We need a compact tethered inspection ROV. The buyers are small firms that inspect quay walls, dams and hulls, and they can't wait for divers or pay for a work-class vehicle. It travels in a case with 650 x 450 x 320 mm of room inside, and one person lifts it over a rail by its frame with both hands, so keep it under 20 kg. It has to work at 50 m, sealed to IP68, in the sea and in fresh water, for two hours of ordinary inspection on a charge. Pilots want about 1 m/s ahead and half that sideways and vertically, so they can hold station and slide along a wall. They also need to look 45 degrees up and down in dark water.

It hangs on the tether our customers already have on their reels: 11 mm thick, aramid-reinforced, six cores. If the vehicle snags they will haul on it, so the attachment must take 1.5 kN from any side. Customers will bolt their own sensor underneath, up to 0.5 kg in water, with a lead into the vehicle. A stop button at the surface must kill the thrusters, and so must a cut tether. A broken thruster or lamp has to be changed on the quay without opening anything that must stay dry.

We expect to build about 40 a year. It's a mid-priced product: cost counts, but a flooded vehicle costs us more. We're a small marine equipment firm with machining and assembly in house. Nearby suppliers do castings, welding, composites, mouldings, sheet work, printing, profiles, plastics forming and circuit boards, so choose what suits.

---

**What the water and the tether ask**

Fifty metres is 5 bar from outside. For drag I take a front of 0.41 x 0.25 m and a coefficient of 1. At 1 m/s that is 0.5 x 1025 x 0.103 x 1² = 53 N. At 0.5 m/s the flank takes about 18 N and the plan about 28 N. A snag puts 1.5 kN on the attachment from any side, and a lift puts 100 N on each hand.

**Fitting six thrusters into the case**

Sliding along a wall while holding heading needs thrust in every level direction. That means four level thrusters, plus two vertical ones.

The dry hull with its lids and dome is about 490 mm long. Vertical ducts of 87 mm ahead of it and behind it would make 664 mm, too long for the case, so they stand beside the hull. Level thrusters in a layer of their own would add at least a 70 mm propeller to the height: 354 mm instead of 284. They therefore share the hull's 128 mm layer, one near each corner.

The level pods lie at 30° to the long axis. Each gives an estimated 22 N, so four give 4 x 22 x cos 30° = 76 N ahead and 44 N sideways. At 45° it would be 62 N each way, which leaves little over the 53 N of drag ahead. The lever about the middle is 209 mm, so they turn the vehicle with up to 18 N m. Two verticals give 44 N. Ahead or sideways, half of the level propellers push in reverse, so the blade sections are symmetrical ellipses. Three propellers are right-handed and three left-handed, and their torques cancel in straight runs.

Bent polypropylene guide walls stand between the level pods and the vertical ducts.

**From motor to propeller**

At 3,500 rpm the 70 mm propeller takes 0.18 N m, and seals and bearings take 0.02 more. A frameless 30 x 24 mm motor of 360 rpm/V gives 0.0265 N m an ampere, so it needs 7.5 A, and 12 A at the 0.3 N m peak. It drives the shaft directly, with no reducer. A flooded motor would need no shaft seals, but its bearings would run in salt and silt. I keep it dry behind two lip seals with oil between them.

The stator is bonded into a turned aluminium body, so the sea takes away its 25 W of loss. The larger bearing, in the tail, takes thrust both ways: 22 N from the propeller plus 0.5 MPa x 28 mm² = 14 N of sea pressure on the shaft. The front one is only spring-loaded.

Each level pod stands between two aluminium struts. Each vertical pod sits in a printed nylon duct that lifts out through the top plate. The grille above it has gaps of 7.9 mm, which keep out the 11 mm tether. At 240 a year, propellers are printed in nylon powder and need no mould.

**A box, not a tube**

A round tube of the same height, with 4 mm walls, would bear the pressure with less metal. But its 120 mm bore has 11,300 mm² of section against the box's 13,700, and the 1.5 kg battery would sit about 9 mm higher, which costs stability. The box also gives flat faces that bolt straight to the frame.

Its 6 mm wall bends with 0.5 x 128² / 24 = 341 N mm per mm, or 57 MPa over 6²/6. 6061-T6 yields near 270 MPa. Milling it from solid would turn 20 kg of billet into 4 kg of hull. An extrusion is sawn to length, and only its ends and threads are machined. The die is the price, for 17 m of profile a year.

**Taking the tether's pull past the plastic**

A milled aluminium post stands on four steel sleeves that pass through the top plate, so its screws clamp it to the hull itself. For a fore-and-aft pull, the post's root sees 1500 x 71 / (60 x 16²/6) = 42 MPa. The foot works harder: each of its 32 x 11 mm arms is twisted by 1500 x 76.5 / 2 = 57,400 N mm, about 56 MPa of shear. The toes are 50 mm apart and the eye is 92 mm above the hull, so each screw takes 1500 x 92 / (2 x 50) = 1,380 N. An upright shackle raises the pull by 24 mm: 56 MPa at the root, 73 MPa in the foot and 1,740 N a screw. The tether's aramid ends in a bought termination on a 6 mm shackle of high-strength stainless steel, rated at 3 kN. A pull fore or aft loads it along its pin, where shackles normally keep only half their rating; a plain one of 2.5 kN would keep 1.25 kN. A separate slack lead carries the cores to the rear lid.

**A frame that carries itself in water**

The two plates are 10 mm HDPE. Aluminium of 4 mm would weigh much the same in air but 6.7 kg per square metre in the sea, where HDPE just floats. Routing needs no tooling. HDPE grows more than the hull with heat: about 0.9 mm over 260 mm and 30 K. So the plates are fixed at the tether post and slide in slots at the other hull screws.

Four bent polypropylene pillars tie the corners. They were meant as handles too, but the level propellers turn too close behind them. A 100 N pull at mid-height gives 14 MPa at the waist.

**Lift high, weight low**

An air-filled float loses its lift at the first crack. I use 3.2 litres of closed-cell foam under a vented shell, which lifts about 2.9 kg in the sea. Shell and keel are vacuum-formed ASA: at 40 a year an injection mould of this size would not pay.

Steel bars of 0.25 kg in water hang under the bottom plate. Two come off when a 0.5 kg payload goes on at the same place, and the other two come off in fresh water.

**Seeing in the dark**

The camera tilts behind an 80 mm acrylic dome on a micro servo rated at 0.08 N m. Camera and cradle weigh about 20 g, so at 10 mm they need 0.002 N m, and the rest is for the lead's stiffness. Two 9 W lamps stand 202 mm apart, away from the lens, so that less lit silt shows in the picture.

**Leads, power and the stop loop**

No lead passes the hull's walls. Each thruster and lamp lead runs through the keel to a wet-mate plug on the rear lid, which also has a capped four-way socket for the payload, with 5 V at 0.5 A and a USB line to the computer.

The battery holds 14.8 V x 21 Ah = 311 Wh and gives 90 A. Six motors at peak take 72 A and the electronics about 3 A. Each pair of motors has its own relay. One pair of tether cores is a monitored loop: the button, a cut or a leak shifts its voltage and the relays drop. The other two pairs carry data and charging.

**Building it and opening it**

Pods and lamps are built and leak-tested alone. Battery, boards and camera are wired on the rear lid's rack, which slides into the hull, and the hull is tested under vacuum. Then the bottom plate takes hull, walls, lamps and level pods. The top plate, pillars and guards follow, then vertical thrusters, leads, ballast, keel, tether post, foam and float.

To change a level thruster, unshackle the tether, take off keel, float and one foam block, then pull one plug and undo two strut screws. The hull stays shut.

**Check against the brief**

- Case: met, 548 x 406 x 284 mm with the shackle lying down, in 650 x 450 x 320 mm. The cages and new grips must fit in too.
- Under 20 kg: met by an estimate of 17.5 kg with wiring and ballast, which is also the stated mass, still to be weighed.
- Lifting by the frame: missed. The pillars are strong enough at 14 MPa, where polypropylene yields near 30, but the level propellers' tips pass little more than 10 mm behind them, where fingers close. Each of these propellers needs a finger-proof cage, at some cost in thrust, and the grips must move to the top plate amidships, where their strength is still to be worked out.
- 50 m and IP68: the hull wall has ample margin at 57 MPa against 270, and so have the 10 mm lids at 0.29 x 0.5 x 122² / 10² = 22 MPa, even quadrupled at their holes; seals and every finished vehicle are to be pressure-tested.
- Two hours: to be tested. At the 135 W working average that I assume, the battery lasts 311 / 135 = 2.3 h. With all six motors at rated load it is only about 26 minutes.
- Speed: to be tested. Static thrust exceeds the vehicle's own drag each way, but thrust falls with speed, and the level propellers' cages will take some more. At 1 m/s each metre of tether across the flow adds 0.5 x 1025 x 0.011 x 1² = 5.6 N, so about four metres use up the 23 N left ahead. Thrust at speed must be worked out against both drags, and the level thrusters enlarged if it falls short.
- View of 45° each way: met for the tilt, missed for the light. In water the fixed lamps reach about 46° from straight ahead, so at full tilt nearly half the picture is dark. One must aim up and the other down, by an angle still to be worked out, and the keel's rim close under them must be cut back to suit. That leaves less light ahead. The lamps' cover over that range is to be tested. In the top half metre of water they are held to 1 W each, a ninth of their power, so dark water there is poorly lit. That stays open: a water contact beside the lamps must lift the limit there.
- Tether, 1.5 kN: met by calculation for the post, not yet shown for the shackle. A pull straight fore or aft is the hardest. The post takes it, with about 73 MPa of shear in its foot, where 6061-T6 yields near 155. By the general rule the shackle keeps 3 x 0.5 = 1.5 kN along its pin, with nothing to spare, so its maker must confirm that.
- Payload: met for weight, 0.5 kg against two bars, and for its lead, which has a socket of its own. A sensor that needs another voltage, or doesn't speak USB, needs an adapter, and one that takes more than 5 x 0.5 = 2.5 W needs its own supply.
- Salt and fresh water: to be trimmed in a tank. The spare lift in the sea is only about 1 N. The cages and new grips can use that up, so foam must be added to carry their weight in water. Corrosion is to be tested: the zinc anode guards only the hull, and whether pods and lamps need their own must be worked out.
- Surface stop, also on a cut tether: provided, to be tested.
- Quayside change of thruster or lamp: met as drawn, but the cages and new grips must leave every thruster its way out, which is still to be checked.
- Forty a year: met with one extrusion die, two vacuum-forming tools and two forms for bending.
- Price: not costed; parts, tooling and labour are still to be added up.

Weak spots remain. The level propellers are open, and so are the ducts from below, so line can foul them; the ducts need a grille below too. Lip seals wear, at a rate still to be tested. Motors must not run loaded in air, and the lamps must be dimmed there. Left bright they can burn a hand, so the control board holds each to 1 W, which warms it by some 25 K in air, unless the depth sensor shows at least 0.5 m of water. So they dim again on the way up, and whenever the sensor gives no reading. The sensor must be zeroed before each dive, and the dimming is to be tested. The eight thruster and lamp plugs are alike and can be crossed. A lamp on a thruster's socket could be damaged, so each plug wears a numbered sleeve, and the same number is engraved beside its socket before the lid is anodised. The leads must still be checked before power goes on.

The model that follows still lacks the cages, new grips, added foam, lower grilles, water contact, cut-back keel rim and the lamps' new aim. All of them hold up its release.

design.py (build123d, millimetres) builds the pieces and their assembly, and ends with product, the parts list, where each made piece names the folder of its shop programs. Part 1 of 3:

FILE: design.py
"""JACK: a compact tethered inspection ROV with six thrusters. x points aft, -y to port, z up from the keel."""
import functools
import math

from build123d import *


X, Y, Z = Vector(1, 0, 0), Vector(0, 1, 0), Vector(0, 0, 1)
UP = (Align.CENTER, Align.CENTER, Align.MIN)
SIDES = (-1, 1)  # port, starboard; or bow, stern
CORNERS = [(end, side) for end in SIDES for side in SIDES]
CLEAR = {2: 2.4, 2.5: 2.9, 3: 3.4, 4: 4.5, 5: 5.5}  # clearance holes
PITCH = {2: 0.4, 2.5: 0.45, 3: 0.5, 4: 0.7, 5: 0.8, 6: 1, 8: 1.25}  # coarse threads
SINK = 2.24  # an ISO 10642 head is this many diameters across
FINE, THREAD_DEPTH = 1, 0.54  # pitch and depth of the fine threads on pods, lamps and hull fittings


def cos(angle):
    return math.cos(math.radians(angle))


def sin(angle):
    return math.sin(math.radians(angle))


# ---------------------------------------------------------------- frame
KEEL_H, PLATE_T, GAP = 40, 10, 128
Z_FLOOR = KEEL_H + PLATE_T
Z_AXIS = Z_FLOOR + GAP / 2
Z_ROOF = Z_FLOOR + GAP
Z_TOP = Z_ROOF + PLATE_T
# A quarter of the plates' outline as (x, y, corner radius): end bay, lobe, pillar corner, flank, waist
PLATE_PLAN = [(233, 42, 50), (263.5, 75, 10), (239, 194, 80), (80, 203.5, 30), (48, 193, 60)]
PILLAR_R, PILLAR_T = PLATE_PLAN[2][2], 6
PILLAR_AIM, PILLAR_HALF, PILLAR_SCREW = 47, 30, 22.5  # degrees about the corner's centre
PILLAR_SCOOPS = (25, 14)  # depth of the waist on the edge toward the bay, and on the flank's
PILLAR_HOLE, PILLAR_SINK, PILLAR_PILOT = 3.9, 7, 2.7  # for countersunk 3.5 mm thread-forming screws
TAPPING_HOLE, PILOT_D, PILOT_DEPTH = 4.3, 3, 16  # for 3.9 mm thread-forming screws
SEAT_PLAY, SEAT_RELIEF = 0.3, 4  # the pillars' seats have a relief in each corner
WALL_T, GROOVE_DEPTH, GROOVE_PLAY = 3, 3, 0.3  # guide walls and ducts stand in the plates
WALL_H = GAP + 2 * GROOVE_DEPTH - GROOVE_PLAY
POD_ANGLE = 30  # of the level thrusters and the guide walls, from x
WALL_APEX, WALL_APEX_R, WALL_KNEE, WALL_KNEE_R, WALL_END = 197, 70, 176, 14, (181, 68)  # the wall's middle line
LEAD_SLOT_AT, LEAD_SLOT = (149, 131), (36, 24)  # at the walls' feet: leads go down into the keel here, and their plugs pass
GUARD_D, GUARD_FOOT, GUARD_GRIP = 4, 66, 16  # rod, y of its feet, depth in the plates
GUARD_KNEE, GUARD_KNEE_R, GUARD_LEG = 40, 10, 17
GUARD_HOLE, GUARD_LOCK = 4.1, 6  # a guard slides out to free the front lid; a set screw meets each leg so far in
LOCK_L, LOCK_DOG, LOCK_HOLE, LOCK_WAY = 12, (2, 1.5), 2.1, 19  # ISO 4028 M3: its dog enters the leg, and its key comes from the plate's front edge
HULL_SCREW_Y, ANCHOR_X = 59, 80  # the screws enter the housing's corners, and the tether post stands over the third pair
HULL_SCREWS = [(x, side * HULL_SCREW_Y) for x in (-180, -50, ANCHOR_X, 190) for side in SIDES]
HULL_SLOT = 7.5  # the plates are fixed at the tether post, and slide on the other screws as they warm
WINDOWS, WINDOW_W, WINDOW_R = [(-152, 48), (-63, 74), (26, 74), (152, 48)], 96, 10  # in the top plate: x and length
HATCHES, HATCH = [(end * 96, side * 93) for end, side in CORNERS], (56, 42, 10)  # drains, and the way of the vertical pods' leads

# ---------------------------------------------------------------- covers, buoyancy and ballast
COVER_PLAN = [(226, 34, 70), (255, 76, 34), (230, 188, 76), (76, 201, 26), (46, 74, 48)]
KEEL_PLAN = [(231, 36, 70), (258, 76, 34), (233, 190, 77), (74, 201, 26), (46, 74, 48)]
POST_H, FLOAT_T, KEEL_T = 33.5, 2.5, 2.7  # both covers are formed from 3.5 mm sheet and lie on posts
FLOAT_VALLEY, KEEL_VALLEY = POST_H + FLOAT_T, POST_H + KEEL_T  # their heights on the centre line
RIM_GAP = 0.3  # between a cover's rim and its plate
FLOAT_CROWN = [(34, FLOAT_VALLEY, 80), (128, 73, 88), (204, 27, 0)]  # half section as (y, height, radius)
FLOAT_DRAFT, FLOAT_EDGE = 9, 8
KEEL_CROWN = [(16, KEEL_VALLEY, 20), (36, KEEL_H, 40), (86, KEEL_H, 200), (170, 31, 90), (206, 20, 0)]
KEEL_DRAFT, KEEL_EDGE, KEEL_FLAT, KEEL_RAKE = 12, 9, 198, 170  # the ends rise on this radius beyond this x
POST_X, POST_PITCH, POST_D = 152.5, 75, 15.875  # a pair at each end
POSTS = [(end * POST_X + way * POST_PITCH / 2, 0) for end, way in CORNERS]
VENTS, VENT_D = [(end * 160, side * 124) for end, side in CORNERS], 4  # air leaves the float's ridges
FLOODS, FLOOD_D = [(end * 140, side * 62) for end, side in CORNERS], 10
FOAM_PLAN = [(66, 69, 12), (236, 69, 20), (222, 146, 40), (190, 168, 40), (86, 168, 12)]
FOAM_H, FOAM_SCREW, FOAM_RELIEF = 44, (146, 126), 12
VALLEY_FOAM, VALLEY_FOAM_R, VALLEY_HOLE = (110, 100, POST_H), 14, 16  # it lies on the stern posts, under the float's valley
MIDDLE_X, MIDDLE_FOAM = WINDOWS[2][0], (WINDOWS[2][1] - 0.4, WINDOW_W - 0.4, PLATE_T + POST_H)  # it fills that window, from the housing to the float
KEEL_NOTCH, KEEL_NOTCH_X = (38, 104, 14), 236  # the leads leave the keel's stern through it
BALLAST, BALLAST_HOLES = (25.4, 58, 25.4), 44  # a bar weighs 0.25 kg in water; four leave about 1 N of lift in the sea
# The payload bolts under the keel, on the screws of the two bow posts, in place of the two bars above it; the two bars amidships come off for fresh water
TRIM_STATIONS, TRIMMED = (-168, -141, -26, 2, -82, -54, 30, 58), 4  # x of the trim holes; the first so many carry bars

# ---------------------------------------------------------------- tether anchor
ANCHOR_T, ANCHOR_PULL = 16, 1500  # post, foot and screws bear the termination's working load from any side
ANCHOR_FOOT, ANCHOR_FOOT_H, ANCHOR_ROOT = 67, 11, 30  # the foot's half width and height, and the root's half width
ANCHOR_BASE, ANCHOR_TOE, ANCHOR_WAIST = 50, 16, 32  # four toes carry its screws so far apart fore and aft: 1.4 kN each at the working load
ANCHOR_BLEND, ANCHOR_FILLET = 10, 3  # at the post's root, across and along
SLEEVE_D, SLEEVE_HOLE = 10, 10.1  # each toe stands on a steel sleeve, through the top plate, on the housing
ANCHOR_H, ANCHOR_R = 82, 14
EYE_T, EYE_L, EYE_HOLE = 11, 10, 6.5  # the head is thinned so far below its hole, for a 6 mm bow shackle
SHACKLE_D, SHACKLE_JAW, SHACKLE_BOW, SHACKLE_L = 6, 12, 20, 24  # its rod, and its inside sizes
SHACKLE_DIP, TETHER_SWING = 22, 45  # the shackle hangs to port, and the tether leads forward from it
RING_BORE, RING_WIRE = 16, 4  # the termination's eye, in which the tether's aramid is potted
BOOT_D, BOOT_L, RESTRICTOR_D, RESTRICTOR_END = 18, 45, 14, 95  # its moulded splice and bend restrictor, from the eye
BRANCH_Z, BRANCH_ANGLE, BRANCH_L = 42, 30, 30  # the lead to the rear lid leaves the splice, and carries no pull
LEAD_D, TETHER_D = 9, 11
ANCHOR_SLOT = (20, 52, 6)  # in the float

# ---------------------------------------------------------------- pressure housing
HULL_W, HULL_R, HULL_T, BORE_R = 134, 4, 6, 24
HULL_FRONT, HULL_L = -209, 430
HULL_REAR = HULL_FRONT + HULL_L
LID_T, SPIGOT_L, LID_SCREWS = 10, 10, (61, 58)
LID_PLAY = 0.3  # a lid draws out between the plates, the front one once the guards are off
JACK_HOLES = [(way * 63, way * 51) for way in SIDES]  # two M3 screws in these threads push a lid off its seal
MOUTH, MOUTH_L, SPIGOT_PLAY, LEAD_IN = 0.5, 11, 0.1, 0.6  # the extrusion is skimmed at each end
MOUTH_CONE, MOUTH_ANGLE = 2, 20  # the O-ring's lead-in, to ISO 3601-2
CORD, GLAND_H, GLAND_W = 2, 1.55, 2.7  # O-rings of 2 mm cord, squeezed 22%
RADIAL_SEAL_Z, FACE_SEAL = 5, 3.2  # along the spigot; outside the bore
DOME_R, DOME_T, DOME_FLANGE, DOME_FLANGE_T, DOME_SUNK = 40, 4, 90, 4, 2
DOME_SEAL_R = 40.5
BEZEL_D, BEZEL_T, BEZEL_BORE, BEZEL_PCD, BEZEL_SCREWS = 110, 5, 81, 99, 6
DOME_X = HULL_FRONT - LID_T + DOME_SUNK
LID_HOLLOW, REAR_HOLLOW, LID_RIB = 7, 4, 16  # the spigots are hollowed so far inside the bore; the rear one keeps a rib
LID_PORTS = {"tether": (0, 29, 12), "depth": (-33, 29, 10), "switch": (33, 29, 10)}  # y, z and thread of the fittings in round holes
# Every lead ends in a wet-mate plug on the rear lid, so the rack leaves with all its wiring, and a pod or lamp comes off with the hull shut
SOCKET_THREAD, SLEEVE_THREAD = 10, 12  # M10 x 1 for the nut, M12 x 1 under the plug's sleeve
SOCKET_FLAT, FLAT_PLAY, FLAT_CORNER = 4, 0.15, 1.7  # a flat on each socket's shank, in a D-shaped hole, points its plug straight down
SOCKET_PITCH, SOCKET_ROWS = 22.5, (-22, -41.5)  # room for a box spanner on each nut
LEAD_SOCKETS = {name: (k * SOCKET_PITCH / 2, SOCKET_ROWS[k % 2]) for name, k in (("bow", 2), ("stern", 4), ("vertical", 3), ("lamp", 1))}  # y each way, and z
KEYED_PORTS = {**{f"{name} {side}": (side * y, z) for name, (y, z) in LEAD_SOCKETS.items() for side in SIDES}, "payload": (0, SOCKET_ROWS[0])}
TAPPED_PORTS = {"vent": (-46, 0), "charge": (46, 0)}  # in the rib; the charger's plug is straight

# ---------------------------------------------------------------- thruster, along z from the tip of its nose
POD_TIP, POD_R, BAND_R = (110, 178), 18, 18.75
Z_BAND, Z_BODY, Z_TAIL, Z_END = 24, 33, 97, 108
NOSE_STUD, NOSE_STUD_L = 6, 15
CAP_THREAD, TAIL_THREAD, SEAL_SEAT, THREAD_END = 32, 24, 2.2, 6.2  # each O-ring lies in its thread's relief
STATOR_D, STATOR_BORE, ROTOR_BORE, Z_STATOR, STACK = 30, 19, 7, 45, 24
STATOR_SEAT, ROTOR_SEAT = STATOR_D + 0.06, ROTOR_BORE - 0.03  # both are bonded; anodising takes 0.02 of the stator's play
TAIL_REGISTER, PILOT_PLAY = 21, 0.05  # a pilot centres the tail in this bore, and the cap in the stator's seat
CAP_SPIGOT_L, TAIL_SPIGOT_L = 11.5, 10.5  # both flanges tighten on the body
WINDING_L, WINDING_R, ROOM_R = 3, 12.7, 13.5  # the motor's tails lie in the ring of room between winding and bulkhead
WIRE_GUARD = (10, 12, 15)  # a plain bush in the bulkhead keeps them off the shaft
Z_BEARINGS, BEARING_W, END_PLAY = (29, 86), 5, 0.1
Z_BULKHEAD, Z_GLAND, Z_STRUT = (79.5, Z_BEARINGS[1] - END_PLAY), 73.7, 83
GLAND_THREAD, GLAND_PITCH, GLAND_FACE, GLAND_SPOT = 8, 0.75, 16.8, 12.5
GLAND_COLLAR, GLAND_FLATS, GLAND_CUP, GLAND_H_OUT = 12, 10, 9.6, 20
GLAND_BORE, CUP_BORE, CUP_FLOOR = 5, 7.6, 3  # the three tails pass its shank; their splices and the lead's jacket are potted in its cup
# The shaft steps down toward the propeller, so that no bearing, circlip or cross hole meets the seals' tracks or lips
COLLAR_D, JOURNAL_D, TRACK_D, SHAFT_D = 9, 7, 6, 5  # SHAFT_D: in the cap's bearing and in the hub
JOURNAL_END, CHROME = 92.5, 0.025  # the tracks are hard chromed so thick
BEARING_D, TAIL_BEARING_D, SEAT_SLIP = 16, 17, 0.01  # a 625 in the cap and a 697 in the tail; both outer rings slide in
# The tail's bearing takes the thrust both ways: its outer ring lies between bulkhead and tail, and its inner ring between collar and circlip
CLIP_T, CLIP_GROOVE, CLIP_GROOVE_W = 0.8, 6.7, 0.9  # DIN 471 for 7 mm
WAVE_H, WAVE_T = 2.1, 0.2  # the wave spring only preloads the bearings: 25 N, and 5 N more or less over the parts' tolerances
Z_SEALS, SEAL_D, SEAL_W = (94.5, 103.5), (12, 15), 4  # oil lies between the lip seals
NECK_R = 11
NECK_FLATS, Z_FLATS, Z_OIL = 20, 98.5, 101.5  # for a spanner; one is the seat of the oil screw
Z_HUB, Z_NUT, Z_SHAFT_END, NUT_THREAD = 109, 122, 130, 4
HUB_WASHER, HUB_RECESS = (12, 2), 13  # the nut clamps the hub on this washer, which lies on the shaft's shoulder: 16 MPa at 1 N m
Z_PIN, PIN_D, PIN_L, PIN_HOLE, PIN_PLAY = 112.6, 2, 12, 1.98, 0.4  # the pin carries torque alone, and stands clear of its slot's floor
PROP_PITCH, BLADES, Z_BLADE = 48, 3, 115.5
# Blade sections as (radius, chord, thickness, skew)
BLADE = [(6.5, 10, 3.4, 0), (13, 14, 2.9, 0), (18, 20, 2.5, 0.4), (23.5, 24, 2.2, 1), (29, 22, 1.9, 1.8), (33, 15, 1.6, 2.5), (34.8, 6, 1.3, 2.9)]
STRUT_CHORD, STRUT_T, STRUT_R, STRUT_MIDDLE = 15.875, 5.5, 2.7, 88  # round-edged flat bar
STRUT_SEAT, STRUT_SUNK, STRUT_PLAY = POD_R - 2, 7, 0.1  # it keys into the pod and the plate; the upper one draws out through the plate
STRUT_END, STRUT_WASHER = GAP / 2 + STRUT_SUNK, (8, 2)  # a thick washer under each lower screw
WELL_Y, WELL_D, DUCT_T, RIB_W, RIB_R, RIB_SCREWS = 126, 82, 2.5, 9, 50.5, 46  # vertical thrusters
RIB_SLOT, SADDLE_W, SADDLE_TOP = 58, 11, 25  # a duct lifts out through the top plate with its pod and lead
DUCT_WINDOW, DUCT_WINDOW_Z = (18, 26, 6), 65.5  # the pod's plug passes through it
GRILLE_T, GRILLE_BAR, GRILLE_SPOKES = 6.5, 1.4, 6  # thin round-edged blades that shut a sixth of the duct
GRILLE_RINGS, GRILLE_PITCH, GRILLE_RING_H = 4, 9.3, 4  # gaps under 8 mm keep the tether and its lead out of the propeller
WELL_TIP = KEEL_H + 2  # height of their noses
POD_LEAD_D, LAMP_LEAD_D = 6, 4  # 3 x 1 mm2 and 2 x 0.5 mm2
MOTOR_TAILS, SOCKET_TAILS = 4, 5  # bundles of three PTFE wires, of 1 and of 1.5 mm2

# ---------------------------------------------------------------- lamp, along z from its back
LAMP_Y, LAMP_BACK, LAMP_R = 101, -226, 14
LAMP_L, LAMP_NOSE, LAMP_RIM, LAMP_SEAM = 23, 34, 2, 0.2  # the bezel screws over the body's nose, and its thin lip holds the window
LAMP_BORE, WINDOW_D, WINDOW_T, LAMP_THREAD = 18.4, 20, 4, 26  # M26 x 0.75
LAMP_GLAND, LAMP_SCREWS, LAMP_KEY = 5, 8.5, (2.4, 0.8)  # the bezel has a slot for a key
LAMP_GLAND_THREAD, LAMP_GLAND_L, LAMP_WAY = 6, 6, 4.2  # the jacket ends in the gland, and the cores go on bedded in the potting
LAMP_BOARD_D, LAMP_BOARD_T = 18, 0.8  # thin, to pass the LEDs' heat to the body
LED_GAP, LED_PITCH = 1.6, 3.2  # the LEDs lie just behind the window, and flood 46 degrees each way in water
LAMP_WINDOW_Z = LAMP_NOSE - WINDOW_T
LAMP_SINK = LAMP_WINDOW_Z - LED_GAP - LAMP_BOARD_T
LAMP_BOARD_NOTCH = (4.5, 3)  # its foot and width; the lead's two cores come up through it to pads on top
LAMP_SLOT, LAMP_SLOT_END = 29, -211
LAMP_NOTCH = (40, 21, 4.5)  # in the keel's rim
HOLDER_T, HOLDER_R, HOLDER_EARS, HOLDER_EAR_T, HOLDER_L = 10, 12, 21, 9, 14

SHEET, BEND_R, BOARD_T = 1.9, 2, 1.6
BATTERY, BATTERY_X = (289, 69.5, 42), 27
TRAY_W, TRAY_H, TRAY_BRIM, TRAY_STOP, TRAY_STOP_W, TRAY_L = 73.8, 45.9, 52, 16, 30, 284
RUNNER_Y, RUNNER_W, RUNNER_FLAT, RUNNER_RISE, RUNNER_ANGLE = 25, 14, 6, 8, 30  # two ramps lift the tray's nose into the bore
PROBE, PROBE_LIFT = (20, 12, 4), 0.5  # a leak probe on each stop, so far above the housing's floor
TRAY_Z = Z_FLOOR + HULL_T
TRAY_SCREWS = [(x, side * 46) for x in (-45, 36, 143) for side in SIDES]
KEY_NOTCH = 9  # in the power board's edges: these screws come out, and the deck lifts off the pack, with all boards in place
DECK_Z, DECK_FRONT, DECK_REAR = TRAY_Z + TRAY_H, -166, HULL_REAR - SPIGOT_L
DECK_EARS, DECK_EAR_L, DECK_EAR_W = (-156, 198), 12, 60  # the ears guide the rack in the bore
DECK_LIP_W, DECK_LIP_H, DECK_SCREWS, DECK_SLOT = 76, 20, 26, 6.5  # the slots let the rack settle on the housing's floor
HOOP_W, HOOP_H, HOOP_R = 80, Z_ROOF - HULL_T - DECK_Z - 1.2, 4  # the deck's bow end stops against the roof in a knock
HOOP_WINDOW, HOOP_WINDOW_Z = (60, 28, 6), 26  # for the camera's leads
GROMMETS, GROMMET_D = [(188, side * 18) for side in SIDES], 28  # for the battery's leads and plug, and for the lamps' leads
CLINCH_HOLE, PAD = 4.2, (260, 56, 3)
# Boards as (x, y, length, width, hole pitch in x, hole pitch in y, how far aft of the middle the holes lie)
POWER, CONTROL = (86, 0, 180, 92, 136, 76, 0), (-117, 29, 90, 42, 80, 32, 0)
# The computer has the Raspberry Pi's outline and holes; its jacks look aft, with 59 mm free for their plugs
COMPUTER, MODEM = (-108, -22, 85, 56, 58, 49, -10), (-38, 24, 62, 28, 55, 21, 0)
BOARD_Z, MODULE_Z = DECK_Z + 10, DECK_Z + 8
ESC, ESC_X, ESC_Z = (42, 13, 26), {"bow": -71, "vertical": 39, "stern": 147}, 81
# Sockets on the two boards, from each board's middle
BANKS = {"bow": -38, "vertical": -9, "stern": 20}  # x of a relay with its two fuses, shunts and outlets
POWER_SOCKETS = {"battery": (51, -18), "switch": (76, -38), "tether": (85, -37), "charge": (45, 39), "link": (-85, 12), "computer": (-85, -8), "modem": (-85, 30), "lamp -1": (85, 16), "lamp 1": (85, 26),
                 **{f"{name} {side}": (x, side * 39) for name, x in BANKS.items() for side in SIDES}}
CONTROL_SOCKETS = {"servo": (-29, -16), "bow leak": (-17, -16), "computer": (-6, -16), "link": (39, 0), "depth": (-2, 16), "stern leak": (-13, 16),
                   **{f"{name} {side}": (x, side * 16) for name, x in (("bow", 30), ("vertical", 21), ("stern", 12)) for side in SIDES}}
CAMERA, CAMERA_BACK, CAMERA_SCREWS, LENS_D, LENS_L = (14, 19, 19), 10, 6.5, 14, 12  # from the tilt axis
CRADLE_T, CRADLE_IN, CHEEKS, CHEEK_H = 3, 9.8, (-14.8, 13.8), 14
HORN, HORN_T, HORN_SUNK = (16, 5), 2, 1.5
SERVO, SERVO_NOSE, SERVO_FACE, SERVO_LUG, SERVO_HOLES = (23.5, 16.8, 8), 5, -16.3, -20.3, (-7.5, 21)
SERVO_BOSS = (4.4, 2)  # behind each of its screws
PIVOT_D, BUSH_D, PIVOT_ARM, BRACKET_W = 4, 6, 14.3, 20.3
PIVOT_HOLE, BUSH_HOLE = 4.05, 5.93  # as printed; reamed for the bonded pin and the pressed bush
BRACKET_X, BRACKET_T, BRACKET_WINDOW, BRACKET_RIM = 20, 4, 34, 6
BRACKET_SCREWS, BRACKET_Z, BRACKET_BOSS = 12, 38, 10  # it hangs on the deck's hoop, so camera and servo leave with the rack
TILT = 45


# ================================================================ sketches that several pieces share
def rounded(corners, plane=Plane.XY):
    """A closed outline through (x, y) or (x, y, corner radius)."""
    radii = [c[2] if len(c) > 2 else 0 for c in corners]
    with BuildSketch(plane) as sketch:
        with BuildLine():
            if any(radii):
                FilletPolyline(*[c[:2] for c in corners], radius=radii, close=True)
            else:
                Polyline(*corners, close=True)
        make_face()
    face = sketch.sketch.face()
    return face if face.normal_at().dot(plane.z_dir) > 0 else -face


def lathe(*runs):
    """The half section of a round piece, from runs of (radius, z)."""
    return rounded([point for run in runs for point in run], Plane.XZ)


def four_ways(quarter):
    half = quarter + [(-x, y, r) for x, y, r in quarter[::-1]]
    return half + [(x, -y, r) for x, y, r in half[::-1]]


def bore_outline(grow=0.0, z=0.0):
    """The housing's bore, so much larger all round."""
    with BuildSketch(Plane.XY.offset(z)) as sketch:
        RectangleRounded(HULL_W - 2 * (HULL_T - grow), GAP - 2 * (HULL_T - grow), BORE_R + grow)
    return sketch.sketch


def corner_centre(before, corner, after):
    a, b = [(Vector(*p[:2]) - Vector(*corner[:2])).normalized() for p in (before, after)]
    return Vector(*corner[:2]) + (a + b).normalized() * corner[2] / sin(a.get_angle(b) / 2)


def holes_of(board):
    x, y, _, _, along, across, aft = board
    return [(x + aft + end * along / 2, y + side * across / 2) for end, side in CORNERS]


def facing(point, z_dir, x_dir=None):
    """A place at that point whose z points that way."""
    return Location(Plane(origin=tuple(point), x_dir=x_dir, z_dir=tuple(z_dir)))


def tapped_depths(d, grip):
    """How deep the thread and the drill go for a screw that enters so far."""
    return grip + 2 * PITCH[d], grip + 4 * PITCH[d]


def stud(d, length, z):
    """The half section of a threaded stud under a shoulder at z, from its tip to its relief."""
    root = d / 2 - 0.8
    return [(root, z - length), (d / 2, z - length + 0.8), (d / 2, z - 2), (root, z - 2), (root, z)]


def blind_hole(d, grip):
    """What a blind tapped hole takes away, down from z = 0."""
    thread, drilled = tapped_depths(d, grip)
    core = (d - PITCH[d]) / 2
    with BuildPart() as hole:
        revolve(lathe([(0, 0), (d / 2, 0), (d / 2, -thread), (core, -thread), (core, -drilled), (0, -drilled - 0.36 * core)]), Axis.Z)
    return hole.part


PILLAR_CENTRE = corner_centre(*PLATE_PLAN[1:4])
PILLAR_PLACES = [Location((end * PILLAR_CENTRE.X, side * PILLAR_CENTRE.Y), math.degrees(math.atan2(side * sin(PILLAR_AIM), end * cos(PILLAR_AIM)))) for end, side in CORNERS]
PILLAR_HOLES = [place * Rot(0, 0, way * PILLAR_SCREW) * facing((PILLAR_R, 0, 0), (1, 0, 0)) for place in PILLAR_PLACES for way in SIDES]
BAY = (Vector(*PLATE_PLAN[1][:2]) - Vector(*PLATE_PLAN[0][:2])).normalized()  # along the side of the bow bay
GUARD_FEET = [facing((-PLATE_PLAN[0][0] - BAY.X / BAY.Y * (GUARD_FOOT - PLATE_PLAN[0][1]), side * GUARD_FOOT, 0), (-BAY.Y, -side * BAY.X, 0), (0, 0, 1)) for side in SIDES]
GUARD_R = ((GAP + PLATE_T) / 2 - GUARD_KNEE_R * (1 - cos(GUARD_KNEE))) / cos(GUARD_KNEE)
WALL_KNEE_Y = WALL_APEX - WALL_KNEE * sin(POD_ANGLE) / cos(POD_ANGLE)
WALL_LINE = [(-WALL_END[0], WALL_END[1]), (-WALL_KNEE, WALL_KNEE_Y), (0, WALL_APEX), (WALL_KNEE, WALL_KNEE_Y), WALL_END]
WALL_RADII = [WALL_KNEE_R, WALL_APEX_R, WALL_KNEE_R]
LEVEL_PODS = [facing((end * POD_TIP[0], side * POD_TIP[1], Z_AXIS), (end * cos(POD_ANGLE), -side * sin(POD_ANGLE), 0), (0, 0, 1)) for end, side in CORNERS]
UPRIGHT_PODS = [facing((0, side * WELL_Y, WELL_TIP), (0, 0, 1), (-1, 0, 0)) for side in SIDES]
PODS = LEVEL_PODS + UPRIGHT_PODS


def on_pod(pod, z, x=0.0):
    return (pod * Pos(x, 0, z)).position


STRUT_SCREWS = [(on_pod(pod, Z_STRUT).X, on_pod(pod, Z_STRUT).Y) for pod in LEVEL_PODS]
WELLS = [(0, side * WELL_Y) for side in SIDES]
DUCT_FEET = [(end * RIB_SCREWS, y) for _, y in WELLS for end in SIDES]
GUARD_LOCKS = [foot * facing((0, 0, -GUARD_LOCK), (0, side, 0)) for foot, side in zip(GUARD_FEET, SIDES)]
LEAD_SLOTS = [Location((end * LEAD_SLOT_AT[0], side * LEAD_SLOT_AT[1]), -end * side * POD_ANGLE) for end, side in CORNERS]
ANCHOR_SCREWS = [(ANCHOR_X + end * ANCHOR_BASE / 2, side * HULL_SCREW_Y) for end, side in CORNERS]
FIXED_SCREWS = [p for p in HULL_SCREWS if p[0] == ANCHOR_X]
SLIDING_SCREWS = [p for p in HULL_SCREWS if p[0] != ANCHOR_X]
LAMP_EARS = [(LAMP_BACK + HOLDER_L / 2, side * LAMP_Y + way * HOLDER_EARS) for side in SIDES for way in SIDES]
FOAM_SCREWS = [(end * FOAM_SCREW[0], side * FOAM_SCREW[1]) for end, side in CORNERS]
TRIM_HOLES = [(x, side * BALLAST_HOLES / 2) for x in TRIM_STATIONS for side in SIDES]


# ================================================================ frame
@functools.cache
def plate_outline():
    """The plan of both plates, with a seat for a pillar at each corner."""
    inner, half = PILLAR_R - PILLAR_T, PILLAR_HALF + math.degrees(SEAT_PLAY / PILLAR_R)
    with BuildSketch() as seat:
        Polygon((0, 0), (2 * PILLAR_R * cos(half), -2 * PILLAR_R * sin(half)), (2 * PILLAR_R * cos(half), 2 * PILLAR_R * sin(half)), align=None)
        Circle(inner, mode=Mode.SUBTRACT)
        with Locations(*[Rot(0, 0, way * half) * Pos(inner + 0.6, -way * SEAT_RELIEF * 0.4) for way in SIDES]):
            Circle(SEAT_RELIEF / 2)
    with BuildSketch() as plan:
        add(rounded(four_ways(PLATE_PLAN)))
        with Locations(*PILLAR_PLACES):
            add(seat.sketch, mode=Mode.SUBTRACT)
    return plan.sketch


def wall_section(width):
    """The plan of the starboard guide wall or, wider, of its groove."""
    with BuildSketch() as section:
        with BuildLine() as line:
            FilletPolyline(*WALL_LINE, radius=WALL_RADII)
        add(Face(line.wire().offset_2d(width / 2)))
    return section.sketch if section.face().normal_at().Z > 0 else -section.face()


def wall_grooves():
    with BuildSketch() as grooves:
        with PolarLocations(0, 2):
            add(wall_section(WALL_T + 2 * GROOVE_PLAY))
    return grooves.sketch


def duct_seats(reach, corner):
    """The room for each duct, with its ribs so far out."""
    with BuildSketch() as seats:
        with Locations(*WELLS):
            Circle(WELL_D / 2 + DUCT_T + GROOVE_PLAY)
            RectangleRounded(2 * (reach + GROOVE_PLAY), RIB_W + 2 * GROOVE_PLAY, corner)
    return seats.sketch


def strut_seats():
    with BuildSketch() as seats:
        with Locations(*[Location(tuple(on_pod(pod, STRUT_MIDDLE))[:2], -end * side * POD_ANGLE) for pod, (end, side) in zip(LEVEL_PODS, CORNERS)]):
            SlotOverall(STRUT_CHORD + 2 * STRUT_PLAY, STRUT_T + 2 * STRUT_PLAY)
    return seats.sketch


def hull_slots():
    with BuildSketch() as slots:
        with Locations(*SLIDING_SCREWS):
            SlotOverall(HULL_SLOT, CLEAR[5])
    return slots.sketch


def hatches():
    with BuildSketch() as holes:
        with Locations(*HATCHES):
            RectangleRounded(*HATCH)
    return holes.sketch


@functools.cache
def plate_blank():
    """What the two plates have in common; the face that looks into the frame is on top."""
    with BuildPart() as plate:
        extrude(plate_outline(), PLATE_T)
        extrude(Pos(0, 0, PLATE_T - GROOVE_DEPTH) * wall_grooves(), GROOVE_DEPTH, mode=Mode.SUBTRACT)
        extrude(hatches() + hull_slots(), PLATE_T, mode=Mode.SUBTRACT)
        with Locations(*[(x, y, PLATE_T) for x, y in POSTS]):
            CounterSinkHole(CLEAR[5] / 2, SINK * 5 / 2, PLATE_T, 90)
        with Locations(*[Pos(0, 0, PLATE_T / 2) * hole for hole in PILLAR_HOLES]):
            Hole(PILLAR_PILOT / 2, PILLAR_T + PILOT_DEPTH)
        with Locations(*[Pos(0, 0, PLATE_T / 2) * foot for foot in GUARD_FEET]):
            Hole(GUARD_HOLE / 2, GUARD_GRIP)
        with Locations(*[Pos(0, 0, PLATE_T / 2) * lock for lock in GUARD_LOCKS]):
            Cylinder(3 / 2, LOCK_WAY, align=UP, mode=Mode.SUBTRACT)
    return plate.part


def lamp_slots():
    with BuildSketch() as slots:
        with Locations(*[(LAMP_SLOT_END, side * LAMP_Y) for side in SIDES]):
            RectangleRounded(70, LAMP_SLOT, 4, align=(Align.MAX, Align.CENTER))
    return slots.sketch


def lead_slots():
    with BuildSketch() as slots:
        with Locations(*LEAD_SLOTS):
            SlotOverall(*LEAD_SLOT)
    return slots.sketch


def make_bottom_plate():
    with BuildPart() as plate:
        add(plate_blank())
        extrude(lamp_slots() + lead_slots(), PLATE_T, mode=Mode.SUBTRACT)
        for seats, depth in ((duct_seats(RIB_R, 1.8), GROOVE_DEPTH), (strut_seats(), STRUT_SUNK)):
            extrude(Pos(0, 0, PLATE_T - depth) * seats, depth, mode=Mode.SUBTRACT)
        for places, d in ((WELLS, WELL_D), (FIXED_SCREWS, CLEAR[5]), (DUCT_FEET, TAPPING_HOLE), (STRUT_SCREWS, CLEAR[3]), (LAMP_EARS, PILOT_D), (TRIM_HOLES, 4)):
            with Locations(*places):
                Hole(d / 2)
    return plate.part


def top_plate_windows():
    with BuildSketch() as windows:
        add(duct_seats(RIB_SLOT, 4))
        for x, length in WINDOWS:
            with Locations((x, 0)):
                RectangleRounded(length, WINDOW_W, WINDOW_R)
    return windows.sketch


def make_top_plate():
    with BuildPart() as plate:
        add(plate_blank())
        extrude(top_plate_windows() + strut_seats(), PLATE_T, mode=Mode.SUBTRACT)
        with Locations(*FOAM_SCREWS):
            Hole(4 / 2)
        with Locations(*ANCHOR_SCREWS):
            Hole(SLEEVE_HOLE / 2)
    return plate.part


def make_pillar():
    """Sheet bent round the frame's corner, about z; x points outward through its middle."""
    with BuildPart() as pillar:
        with BuildSketch(Plane.XZ.rotated((0, 0, -PILLAR_HALF))):
            with Locations((PILLAR_R - PILLAR_T / 2, 0)):
                Rectangle(PILLAR_T, GAP + 2 * PLATE_T)
        revolve(axis=Axis.Z, revolution_arc=2 * PILLAR_HALF)
        for way, scoop in zip(SIDES, PILLAR_SCOOPS):
            for reach in (0.8, 1.2):
                with BuildSketch(Plane.YZ.rotated((0, 0, way * PILLAR_HALF)).offset(reach * (PILLAR_R - PILLAR_T / 2))):
                    Ellipse(reach * scoop, GAP / 2)
            loft(ruled=True, mode=Mode.SUBTRACT)
        with Locations(*[Rot(0, 0, way * PILLAR_SCREW) * facing((PILLAR_R, 0, up * (GAP + PLATE_T) / 2), (1, 0, 0)) for way, up in CORNERS]):
            CounterSinkHole(PILLAR_HOLE / 2, PILLAR_SINK / 2, 2 * PILLAR_T, 90)
    return pillar.part


def make_guide_wall():
    with BuildPart() as wall:
        with BuildLine() as line:
            FilletPolyline(*WALL_LINE, radius=WALL_RADII)
        with BuildSketch(Plane(line.wire() @ 0, x_dir=(0, 0, 1), z_dir=line.wire() % 0)):
            Rectangle(WALL_H, WALL_T, align=(Align.MIN, Align.CENTER))
        sweep(path=line.wire())
    return wall.part


def make_guard():
    """A bow of rod before the dome: its legs lie along z, one above the other in x."""
    half = (GAP + PLATE_T) / 2
    with BuildPart() as guard:
        with BuildLine(Plane.XZ) as path:
            knee_end = (-half + GUARD_KNEE_R * (1 - cos(GUARD_KNEE)), GUARD_LEG - GUARD_GRIP + GUARD_KNEE_R * sin(GUARD_KNEE))
            Line((-half, -GUARD_GRIP), (-half, GUARD_LEG - GUARD_GRIP))
            RadiusArc((-half, GUARD_LEG - GUARD_GRIP), knee_end, GUARD_KNEE_R)
            mirror(about=Plane.YZ)
            RadiusArc(knee_end, (-knee_end[0], knee_end[1]), GUARD_R)
        with BuildSketch(Plane((-half, 0, -GUARD_GRIP))):
            Circle(GUARD_D / 2)
        sweep(path=path.wire())
        chamfer(guard.edges().group_by(Axis.Z)[0], 0.5)
        with Locations(*[facing((way * half, 0, -GUARD_LOCK), (0, 1, 0)) for way in SIDES]):
            Hole(LOCK_HOLE / 2, GUARD_D)
    return guard.part


# ================================================================ covers, buoyancy and ballast
def crown_section(crown, x=0.0):
    return rounded([(crown[-1][0], -40), *crown[::-1], *[(-y, z, r) for y, z, r in crown], (-crown[-1][0], -40)], Plane.YZ.offset(x))


def brow(builder):
    """The edges between a cover's skirt and its crown."""
    foot = builder.part.bounding_box().min.Z
    skirt = [e for f in builder.faces() if f.bounding_box().min.Z < foot + 0.01 for e in f.edges()]
    return [e for f in builder.faces() if f.bounding_box().min.Z > foot + 0.01 for e in f.edges() if e in skirt]


@functools.cache
def float_body(below):
    """Four lobes under two ridges; the skirt ends so far below the plate's face, z = 0."""
    with BuildPart() as body:
        extrude(rounded(four_ways(COVER_PLAN), Plane.XY.offset(-below)), 2 * KEEL_H + below)
        draft(body.faces().filter_by(Plane.XY, reverse=True), Plane.XY, FLOAT_DRAFT)
        extrude(crown_section(FLOAT_CROWN), 300, both=True, mode=Mode.INTERSECT)
        fillet(brow(body), FLOAT_EDGE)
    return body.part


@functools.cache
def keel_body(below):
    """The same lobes, shallow and raked at both ends, drawn keel up."""
    with BuildPart() as crown:
        extrude(crown_section(KEEL_CROWN), KEEL_FLAT, both=True)
        for end in SIDES:
            revolve(crown_section(KEEL_CROWN, end * KEEL_FLAT), Axis((end * KEEL_FLAT, 0, KEEL_H - KEEL_RAKE), (0, end, 0)), 40)
    with BuildPart() as body:
        extrude(rounded(four_ways(KEEL_PLAN), Plane.XY.offset(-below)), KEEL_H + 5 + below)
        draft(body.faces().filter_by(Plane.XY, reverse=True), Plane.XY, KEEL_DRAFT)
        add(crown.part, mode=Mode.INTERSECT)
        fillet(brow(body), KEEL_EDGE)
    return body.part


def make_float():
    with BuildPart() as cover:
        add(float_body(-RIM_GAP))
        offset(amount=-FLOAT_T, openings=cover.faces().sort_by(Axis.Z)[0])
        with BuildSketch():
            with Locations(*POSTS):
                Circle(CLEAR[5] / 2)
            with Locations(*VENTS):
                Circle(VENT_D / 2)
            with Locations((ANCHOR_X, 0)):
                RectangleRounded(*ANCHOR_SLOT)
        extrude(amount=2 * KEEL_H, mode=Mode.SUBTRACT)
    return cover.part


def make_keel():
    with BuildPart() as cover:
        add(keel_body(-RIM_GAP))
        offset(amount=-KEEL_T, openings=cover.faces().sort_by(Axis.Z)[0])
        with BuildSketch():
            with Locations(*POSTS):
                Circle(CLEAR[5] / 2)
            with Locations(*FLOODS):
                Circle(FLOOD_D / 2)
        extrude(amount=2 * KEEL_H, mode=Mode.SUBTRACT)
        with Locations(*[(LAMP_BACK, side * LAMP_Y) for side in SIDES]):
            Box(*LAMP_NOTCH, align=(Align.MAX, Align.CENTER, Align.MIN), mode=Mode.SUBTRACT)
        with Locations((KEEL_NOTCH_X, 0)):
            Box(*KEEL_NOTCH, align=UP, mode=Mode.SUBTRACT)
    return cover.part


POST_OUTSIDE = [(POST_D / 2 - 0.4, 0), (POST_D / 2, 0.4), (POST_D / 2, POST_H - 0.4), (POST_D / 2 - 0.4, POST_H)]
POST_THREAD = tapped_depths(5, 12.5)[0]


def make_cover_post():
    with BuildPart() as post:
        revolve(lathe([(0, 0)], POST_OUTSIDE, [(0, POST_H)]), Axis.Z)
        Hole((5 - PITCH[5]) / 2)
        with Locations((0, 0, 0), (0, 0, POST_H)):
            Hole(5 / 2, POST_THREAD)
    return post.part


def make_buoyancy_block():
    with BuildPart() as block:
        extrude(rounded(FOAM_PLAN), FOAM_H)
        with Locations(FOAM_SCREW):
            Hole(CLEAR[4] / 2)
        with Locations(STRUT_SCREWS[3]):  # a key's way to the strut screw
            Hole(FOAM_RELIEF / 2)
    return block.part


def valley_plan():
    with BuildSketch() as plan:
        RectangleRounded(*VALLEY_FOAM[:2], VALLEY_FOAM_R)
        with GridLocations(POST_PITCH, 0, 2, 1):
            Circle(VALLEY_HOLE / 2, mode=Mode.SUBTRACT)
    return plan.sketch


def make_valley_block():
    with BuildPart() as block:
        extrude(valley_plan(), VALLEY_FOAM[2])
    return block.part


def make_middle_block():
    with BuildPart() as block:
        with BuildSketch():
            RectangleRounded(*MIDDLE_FOAM[:2], WINDOW_R)
        extrude(amount=MIDDLE_FOAM[2])
    return block.part


def make_ballast_bar():
    with BuildPart() as bar:
        Box(*BALLAST, align=UP)
        with GridLocations(0, BALLAST_HOLES, 1, 2):
            Hole(CLEAR[4] / 2)
    return bar.part


# ================================================================ tether anchor, drawn about its eye with its stern face on z = 0
ANCHOR_HALF, ANCHOR_INSTEP = (ANCHOR_BASE + ANCHOR_TOE) / 2, ANCHOR_FOOT_H - ANCHOR_H
ANCHOR_SOLE = Plane((0, -ANCHOR_H, -ANCHOR_T / 2), x_dir=(1, 0, 0), z_dir=(0, 1, 0))


def anchor_outline(grow=0.0):
    """Seen from astern; the foot's sole and ends may lie so much farther out."""
    half = [(ANCHOR_FOOT + grow, -ANCHOR_H - grow, 0), (ANCHOR_FOOT + grow, ANCHOR_INSTEP, 0), (ANCHOR_ROOT, ANCHOR_INSTEP, ANCHOR_BLEND), (ANCHOR_R, -2 * ANCHOR_R, 40), (ANCHOR_R, ANCHOR_R, ANCHOR_R - 0.5)]
    return rounded(half + [(-x, y, r) for x, y, r in half[::-1]])


def anchor_plan():
    """The foot from below: a waist with two toes at each end."""
    inner = ANCHOR_FOOT - ANCHOR_TOE
    return rounded(four_ways([(ANCHOR_FOOT, ANCHOR_HALF, 6), (inner, ANCHOR_HALF, 6), (inner, ANCHOR_WAIST / 2, ANCHOR_BLEND)]), ANCHOR_SOLE)


def make_tether_post():
    with BuildPart() as post:
        extrude(Pos(0, 0, -ANCHOR_T / 2) * anchor_outline(1), ANCHOR_HALF + 1, both=True)
        extrude(anchor_plan(), 2 * ANCHOR_H, mode=Mode.INTERSECT)
        for way in SIDES:
            face, eye, out = [way * half - ANCHOR_T / 2 for half in (ANCHOR_T / 2, EYE_T / 2, 2 * ANCHOR_HALF)]
            flank = [(ANCHOR_INSTEP, out), (ANCHOR_INSTEP, face, ANCHOR_FILLET), (-EYE_L, face), (-EYE_L, eye), (2 * ANCHOR_R, eye), (2 * ANCHOR_R, out)]
            extrude(rounded(flank, Plane.YZ), ANCHOR_FOOT + 2, both=True, mode=Mode.SUBTRACT)
        Hole(EYE_HOLE / 2)
        with Locations(*[ANCHOR_SOLE.location * Pos(y, x - ANCHOR_X) for x, y in ANCHOR_SCREWS]):
            Hole(CLEAR[5] / 2, 2 * ANCHOR_FOOT_H)
    return post.part


# ================================================================ pressure housing, drawn along z with y up
LID_HOLES = [(a * LID_SCREWS[0], b * LID_SCREWS[1]) for a, b in CORNERS]
LID_GRIP, HULL_GRIP, BEZEL_GRIP, DECK_GRIP, ANODE_GRIP = 10, 9, 5, 12 - SHEET, 8
HULL_PATTERNS = {-1: HULL_SCREWS, 1: SLIDING_SCREWS + ANCHOR_SCREWS}  # below and above
HULL_HOLES = [facing((y, up * GAP / 2, x - HULL_FRONT), (0, up, 0)) for up, screws in HULL_PATTERNS.items() for x, y in screws]
MOUTH_FLARE = MOUTH_CONE * sin(MOUTH_ANGLE) / cos(MOUTH_ANGLE)
BEZEL_HOLES = [(BEZEL_PCD / 2 * cos(k * 360 / BEZEL_SCREWS), BEZEL_PCD / 2 * sin(k * 360 / BEZEL_SCREWS)) for k in range(BEZEL_SCREWS)]


def make_housing():
    with BuildPart() as tube:
        with BuildSketch():
            RectangleRounded(HULL_W, GAP, HULL_R)
            add(bore_outline(), mode=Mode.SUBTRACT)
        extrude(amount=HULL_L)
        for z, way in ((0, 1), (HULL_L, -1)):
            extrude(bore_outline(MOUTH, z), way * MOUTH_L, mode=Mode.SUBTRACT)
            loft([bore_outline(MOUTH + MOUTH_FLARE, z), bore_outline(MOUTH, z + way * MOUTH_CONE)], mode=Mode.SUBTRACT)
            with Locations(*[facing((x, y, z), (0, 0, -way)) for x, y in LID_HOLES]):
                add(blind_hole(4, LID_GRIP), mode=Mode.SUBTRACT)
        with Locations(*HULL_HOLES):
            add(blind_hole(5, HULL_GRIP), mode=Mode.SUBTRACT)
    return tube.part


def lid_outline():
    with BuildSketch() as sketch:
        RectangleRounded(HULL_W - 2 * LID_PLAY, GAP - 2 * LID_PLAY, HULL_R)
    return sketch.sketch

@functools.cache
def lid_blank():
    """A flange under z = 0 and a spigot above it, with a face seal and a radial seal."""
    with BuildPart() as lid:
        extrude(bore_outline(MOUTH - SPIGOT_PLAY), SPIGOT_L)
        chamfer(lid.edges().group_by(Axis.Z)[-1], LEAD_IN)
        extrude(lid_outline(), -LID_T)
        chamfer(lid.edges().group_by(Axis.Z)[0], LEAD_IN)
        with BuildSketch():
            add(bore_outline(FACE_SEAL + GLAND_W / 2))
            add(bore_outline(FACE_SEAL - GLAND_W / 2), mode=Mode.SUBTRACT)
        extrude(amount=-GLAND_H, mode=Mode.SUBTRACT)
        with BuildSketch(Plane.XY.offset(RADIAL_SEAL_Z)):
            add(bore_outline(MOUTH))
            add(bore_outline(MOUTH - GLAND_H), mode=Mode.SUBTRACT)
        extrude(amount=GLAND_W / 2, both=True, mode=Mode.SUBTRACT)
        with Locations(*[facing((x, y, -LID_T), (0, 0, -1)) for x, y in LID_HOLES]):
            CounterSinkHole(CLEAR[4] / 2, SINK * 4 / 2, LID_T, 90)
        with Locations(*JACK_HOLES):
            Hole(3 / 2)
    return lid.part


def make_front_lid():
    with BuildPart() as lid:
        add(lid_blank())
        extrude(bore_outline(-LID_HOLLOW), SPIGOT_L, mode=Mode.SUBTRACT)
        Hole(DOME_R - DOME_T)
        with Locations((0, 0, -LID_T)):
            Cylinder(DOME_FLANGE / 2 + 0.2, DOME_SUNK, align=UP, mode=Mode.SUBTRACT)
        with BuildSketch(Plane.XY.offset(DOME_SUNK - LID_T)):
            Circle(DOME_SEAL_R + GLAND_W / 2)
            Circle(DOME_SEAL_R - GLAND_W / 2, mode=Mode.SUBTRACT)
        extrude(amount=GLAND_H, mode=Mode.SUBTRACT)
        with Locations(*[facing((x, y, -LID_T), (0, 0, -1)) for x, y in BEZEL_HOLES]):
            add(blind_hole(3, BEZEL_GRIP), mode=Mode.SUBTRACT)
    return lid.part


def lid_pockets():
    across, high = HULL_W / 2 - HULL_T - REAR_HOLLOW, GAP / 2 - HULL_T - REAR_HOLLOW
    half = [(across, LID_RIB / 2, 7), (across, high, BORE_R - REAR_HOLLOW)]
    with BuildSketch() as pockets:
        with PolarLocations(0, 2):
            add(rounded(half + [(-x, y, r) for x, y, r in half[::-1]]))
    return pockets.sketch


def keyed_port():
    """A D-shaped hole with the flat at the top."""
    with BuildSketch() as port:
        Circle((SOCKET_THREAD + 0.2) / 2)
        with Locations((0, SOCKET_FLAT + FLAT_PLAY)):
            Rectangle(SOCKET_THREAD, SOCKET_THREAD, align=(Align.CENTER, Align.MIN), mode=Mode.SUBTRACT)
        fillet(port.vertices().group_by(Axis.Y)[-1], FLAT_CORNER)
    return port.sketch


def make_rear_lid():
    with BuildPart() as lid:
        add(lid_blank())
        extrude(lid_pockets(), SPIGOT_L, mode=Mode.SUBTRACT)
        with BuildSketch():
            with Locations(*[(-y, z) for y, z in KEYED_PORTS.values()]):
                add(keyed_port())
        extrude(amount=-LID_T, mode=Mode.SUBTRACT)
        for y, z, thread in LID_PORTS.values():
            with Locations((-y, z)):
                Hole((thread + 0.2) / 2)
        with Locations(*[(-y, z) for y, z in TAPPED_PORTS.values()]):
            Hole(SOCKET_THREAD / 2)
        with Locations(*[(side * DECK_SCREWS, 0, SPIGOT_L) for side in SIDES]):
            add(blind_hole(4, DECK_GRIP), mode=Mode.SUBTRACT)
        with Locations(facing((0, 0, -LID_T), (0, 0, -1))):
            add(blind_hole(4, ANODE_GRIP), mode=Mode.SUBTRACT)
    return lid.part


BEZEL_OUTSIDE = [(BEZEL_D / 2, 0), (BEZEL_D / 2, BEZEL_T - 1), (BEZEL_D / 2 - 1, BEZEL_T)]
BEZEL_INSIDE = [(DOME_FLANGE / 2 + 0.2, 0), (DOME_FLANGE / 2 + 0.2, DOME_FLANGE_T - DOME_SUNK), (BEZEL_BORE / 2, DOME_FLANGE_T - DOME_SUNK), (BEZEL_BORE / 2, BEZEL_T)]


def make_dome_bezel():
    with BuildPart() as bezel:
        revolve(lathe(BEZEL_OUTSIDE, BEZEL_INSIDE[::-1]), Axis.Z)
        with Locations(*[(x, y, BEZEL_T) for x, y in BEZEL_HOLES]):
            CounterSinkHole(CLEAR[3] / 2, SINK * 3 / 2, BEZEL_T, 90)
    return bezel.part


# ================================================================ thruster
def seal_seat(thread, register, z, way):
    """A mouth at z, running that way: lead-in, O-ring seat, thread, relief and the lead-in of the register."""
    r, relief = thread / 2, THREAD_END + 1.6
    steps = [(r + 0.8, 0), (r + 0.5, 0.5), (r + 0.5, SEAL_SEAT), (r, SEAL_SEAT), (r, THREAD_END), (r + 0.2, THREAD_END), (r + 0.2, relief), (r - THREAD_DEPTH, relief), (register / 2, relief + 0.4)]
    return [(radius, z + way * depth) for radius, depth in steps]


def seal_spigot(thread, register, z, way, length):
    """A spigot from its shoulder at z: the relief that holds the O-ring, the thread and the pilot."""
    r, pilot = thread / 2, (register - PILOT_PLAY) / 2
    steps = [(r - 0.7, 0), (r - 0.7, SEAL_SEAT), (r, SEAL_SEAT), (r, THREAD_END + 0.2), (pilot, THREAD_END + 1.2), (pilot, length - 0.3), (pilot - 0.3, length)]
    return [(radius, z + way * depth) for radius, depth in steps]


BODY_OUTSIDE = [(POD_R - 0.3, Z_BODY), (POD_R, Z_BODY + 0.3), (POD_R, Z_TAIL - 0.3), (POD_R - 0.3, Z_TAIL)]
BODY_MOTOR_BORE = [*seal_seat(CAP_THREAD, STATOR_SEAT, Z_BODY, 1), (STATOR_SEAT / 2, Z_STATOR + STACK), (ROOM_R, Z_STATOR + STACK), (ROOM_R, Z_BULKHEAD[0])]
BODY_TAIL_BORE = [*seal_seat(TAIL_THREAD, TAIL_REGISTER, Z_TAIL, -1), (TAIL_REGISTER / 2, Z_BULKHEAD[1])]
BULKHEAD_HOLE, STRUT_GRIP = WIRE_GUARD[1], 5  # the strut holes end 2.5 mm short of the dry bore
BULKHEAD_BORE = [(BULKHEAD_HOLE / 2 + 0.3, Z_BULKHEAD[1]), (BULKHEAD_HOLE / 2, Z_BULKHEAD[1] - 0.3), (BULKHEAD_HOLE / 2, Z_BULKHEAD[0])]
STRUT_HOLES = [facing((way * STRUT_SEAT, 0, Z_STRUT), (way, 0, 0)) for way in SIDES]
GLAND_PLACE = facing((-GLAND_FACE, 0, Z_GLAND), (-1, 0, 0), (0, 1, 0))


def strut_key(way):
    """The floor of a strut's pocket in the pod."""
    with BuildSketch(Plane((way * STRUT_SEAT, 0, STRUT_MIDDLE), x_dir=(0, 0, 1), z_dir=(way, 0, 0))) as key:
        SlotOverall(STRUT_CHORD + 2 * STRUT_PLAY, STRUT_T + 2 * STRUT_PLAY)
    return key.sketch


def make_pod_body():
    with BuildPart() as body:
        revolve(lathe(BODY_OUTSIDE, BODY_TAIL_BORE, BULKHEAD_BORE, BODY_MOTOR_BORE[::-1]), Axis.Z)
        for way in SIDES:
            extrude(strut_key(way), POD_R, mode=Mode.SUBTRACT)
        with Locations(*STRUT_HOLES):
            add(blind_hole(3, STRUT_GRIP), mode=Mode.SUBTRACT)
        with Locations(GLAND_PLACE):
            Cylinder(GLAND_SPOT / 2, 2, align=UP, mode=Mode.SUBTRACT)
            Hole(GLAND_THREAD / 2, 6)
    return body.part


CAP_STUD = stud(NOSE_STUD, NOSE_STUD_L, Z_BAND)
CAP_BAND = [(BAND_R - 0.6, Z_BAND), (BAND_R, Z_BAND + 0.6), (BAND_R, Z_BODY - 0.6), (BAND_R - 0.6, Z_BODY)]
CAP_SPIGOT = seal_spigot(CAP_THREAD, STATOR_SEAT, Z_BODY, 1, CAP_SPIGOT_L)
Z_CAP_FLOOR, CAP_SEAT = Z_BEARINGS[0] + BEARING_W + 0.5, BEARING_D + SEAT_SLIP
CAP_BORE = [(ROOM_R, Z_BODY + CAP_SPIGOT_L), (ROOM_R, Z_CAP_FLOOR), (BEARING_D / 2 + 0.4, Z_CAP_FLOOR), (CAP_SEAT / 2, Z_CAP_FLOOR - 0.4), (CAP_SEAT / 2, Z_BEARINGS[0] - WAVE_H)]
KEY_HOLES, KEY_HOLE_D, KEY_HOLE_DEPTH = 13, 3, 3  # for a pin spanner, under the nose


def make_pod_cap():
    with BuildPart() as cap:
        revolve(lathe([(0, CAP_STUD[0][1])], CAP_STUD, CAP_BAND, CAP_SPIGOT, CAP_BORE, [(0, CAP_BORE[-1][1])]), Axis.Z)
        with Locations(*[(way * KEY_HOLES, 0, Z_BAND) for way in SIDES]):
            Hole(KEY_HOLE_D / 2, KEY_HOLE_DEPTH)
    return cap.part


TAIL_SPIGOT = seal_spigot(TAIL_THREAD, TAIL_REGISTER, Z_TAIL, -1, TAIL_SPIGOT_L)
Z_CLIP, TAIL_SEAT = Z_BEARINGS[1] + BEARING_W, TAIL_BEARING_D + SEAT_SLIP
TAIL_OUTSIDE = [(POD_R - 0.3, Z_TAIL), (POD_R, Z_TAIL + 0.3), (POD_R, Z_TAIL + 1.5), (NECK_R, Z_TAIL + 5.5, 2), (NECK_R, Z_END - 0.6), (NECK_R - 0.6, Z_END)]
TAIL_BORE = [(TAIL_BEARING_D / 2 + 0.4, Z_TAIL - TAIL_SPIGOT_L), (TAIL_SEAT / 2, Z_TAIL - TAIL_SPIGOT_L + 0.4), (TAIL_SEAT / 2, Z_CLIP), (TAIL_BEARING_D / 2 - 1, Z_CLIP), (TAIL_BEARING_D / 2 - 1, Z_CLIP + 2)]
# Both seals go in from the propeller's side, and the sea presses each onto its shoulder
SEAL_BORE = [(SEAL_D[1] / 2 + 0.3, Z_END), (SEAL_D[1] / 2, Z_SEALS[1] + SEAL_W), (SEAL_D[1] / 2, Z_SEALS[1]), (SEAL_D[0] / 2 + 0.3, Z_SEALS[1]),
             (SEAL_D[0] / 2 + 0.3, Z_SEALS[0] + SEAL_W + 1), (SEAL_D[0] / 2, Z_SEALS[0] + SEAL_W), (SEAL_D[0] / 2, Z_SEALS[0])]
TAIL_HOLE = TRACK_D + 1
OIL_SCREW = facing((NECK_FLATS / 2, 0, Z_OIL), (1, 0, 0))


def make_pod_tail():
    with BuildPart() as tail:
        revolve(lathe(TAIL_SPIGOT[::-1], TAIL_OUTSIDE, SEAL_BORE, [(TAIL_HOLE / 2, SEAL_BORE[-1][1]), (TAIL_HOLE / 2, TAIL_BORE[-1][1])], TAIL_BORE[::-1]), Axis.Z)
        with Locations(*[(way * (NECK_FLATS + POD_R) / 2, 0, Z_FLATS) for way in SIDES]):
            Box(POD_R, 2 * POD_R, POD_R, align=UP, mode=Mode.SUBTRACT)
        with Locations(OIL_SCREW):
            Hole(3 / 2, NECK_FLATS / 2)
    return tail.part


NOSE_OUTSIDE = [(0, 0), (4.6, 0, 5), (13.6, 15, 50), (POD_R - 0.8, Z_BAND)]


def make_pod_nose():
    with BuildPart() as nose:
        revolve(lathe(NOSE_OUTSIDE, [(0, Z_BAND)]), Axis.Z)
        with Locations((0, 0, Z_BAND)):
            add(blind_hole(NOSE_STUD, NOSE_STUD_L), mode=Mode.SUBTRACT)
    return nose.part


Z_RELIEF = Z_NUT - 1.5
SHAFT_MOTOR_END = [(SHAFT_D / 2 - 0.3, Z_BEARINGS[0]), (SHAFT_D / 2, Z_BEARINGS[0] + 0.3), (SHAFT_D / 2, Z_BEARINGS[0] + BEARING_W), (ROTOR_SEAT / 2, Z_BEARINGS[0] + BEARING_W),
                   (ROTOR_SEAT / 2, Z_STATOR + STACK), (COLLAR_D / 2, Z_STATOR + STACK)]
SHAFT_PROP_END = [(NUT_THREAD / 2 - 0.5, Z_SHAFT_END), (NUT_THREAD / 2, Z_SHAFT_END - 0.5), (NUT_THREAD / 2, Z_RELIEF + 1.3), (1.5, Z_RELIEF + 1.3), (1.5, Z_RELIEF),
                  (SHAFT_D / 2 - 0.3, Z_RELIEF), (SHAFT_D / 2, Z_RELIEF - 0.8), (SHAFT_D / 2, Z_HUB), (TRACK_D / 2 - 0.1, Z_HUB), (TRACK_D / 2, Z_HUB - 0.4), (TRACK_D / 2, JOURNAL_END),
                  (JOURNAL_D / 2 - 0.2, JOURNAL_END), (JOURNAL_D / 2, JOURNAL_END - 0.2), (JOURNAL_D / 2, Z_BEARINGS[1]), (COLLAR_D / 2, Z_BEARINGS[1])]
CENTRE_D = 1.6  # 60 degree centre holes
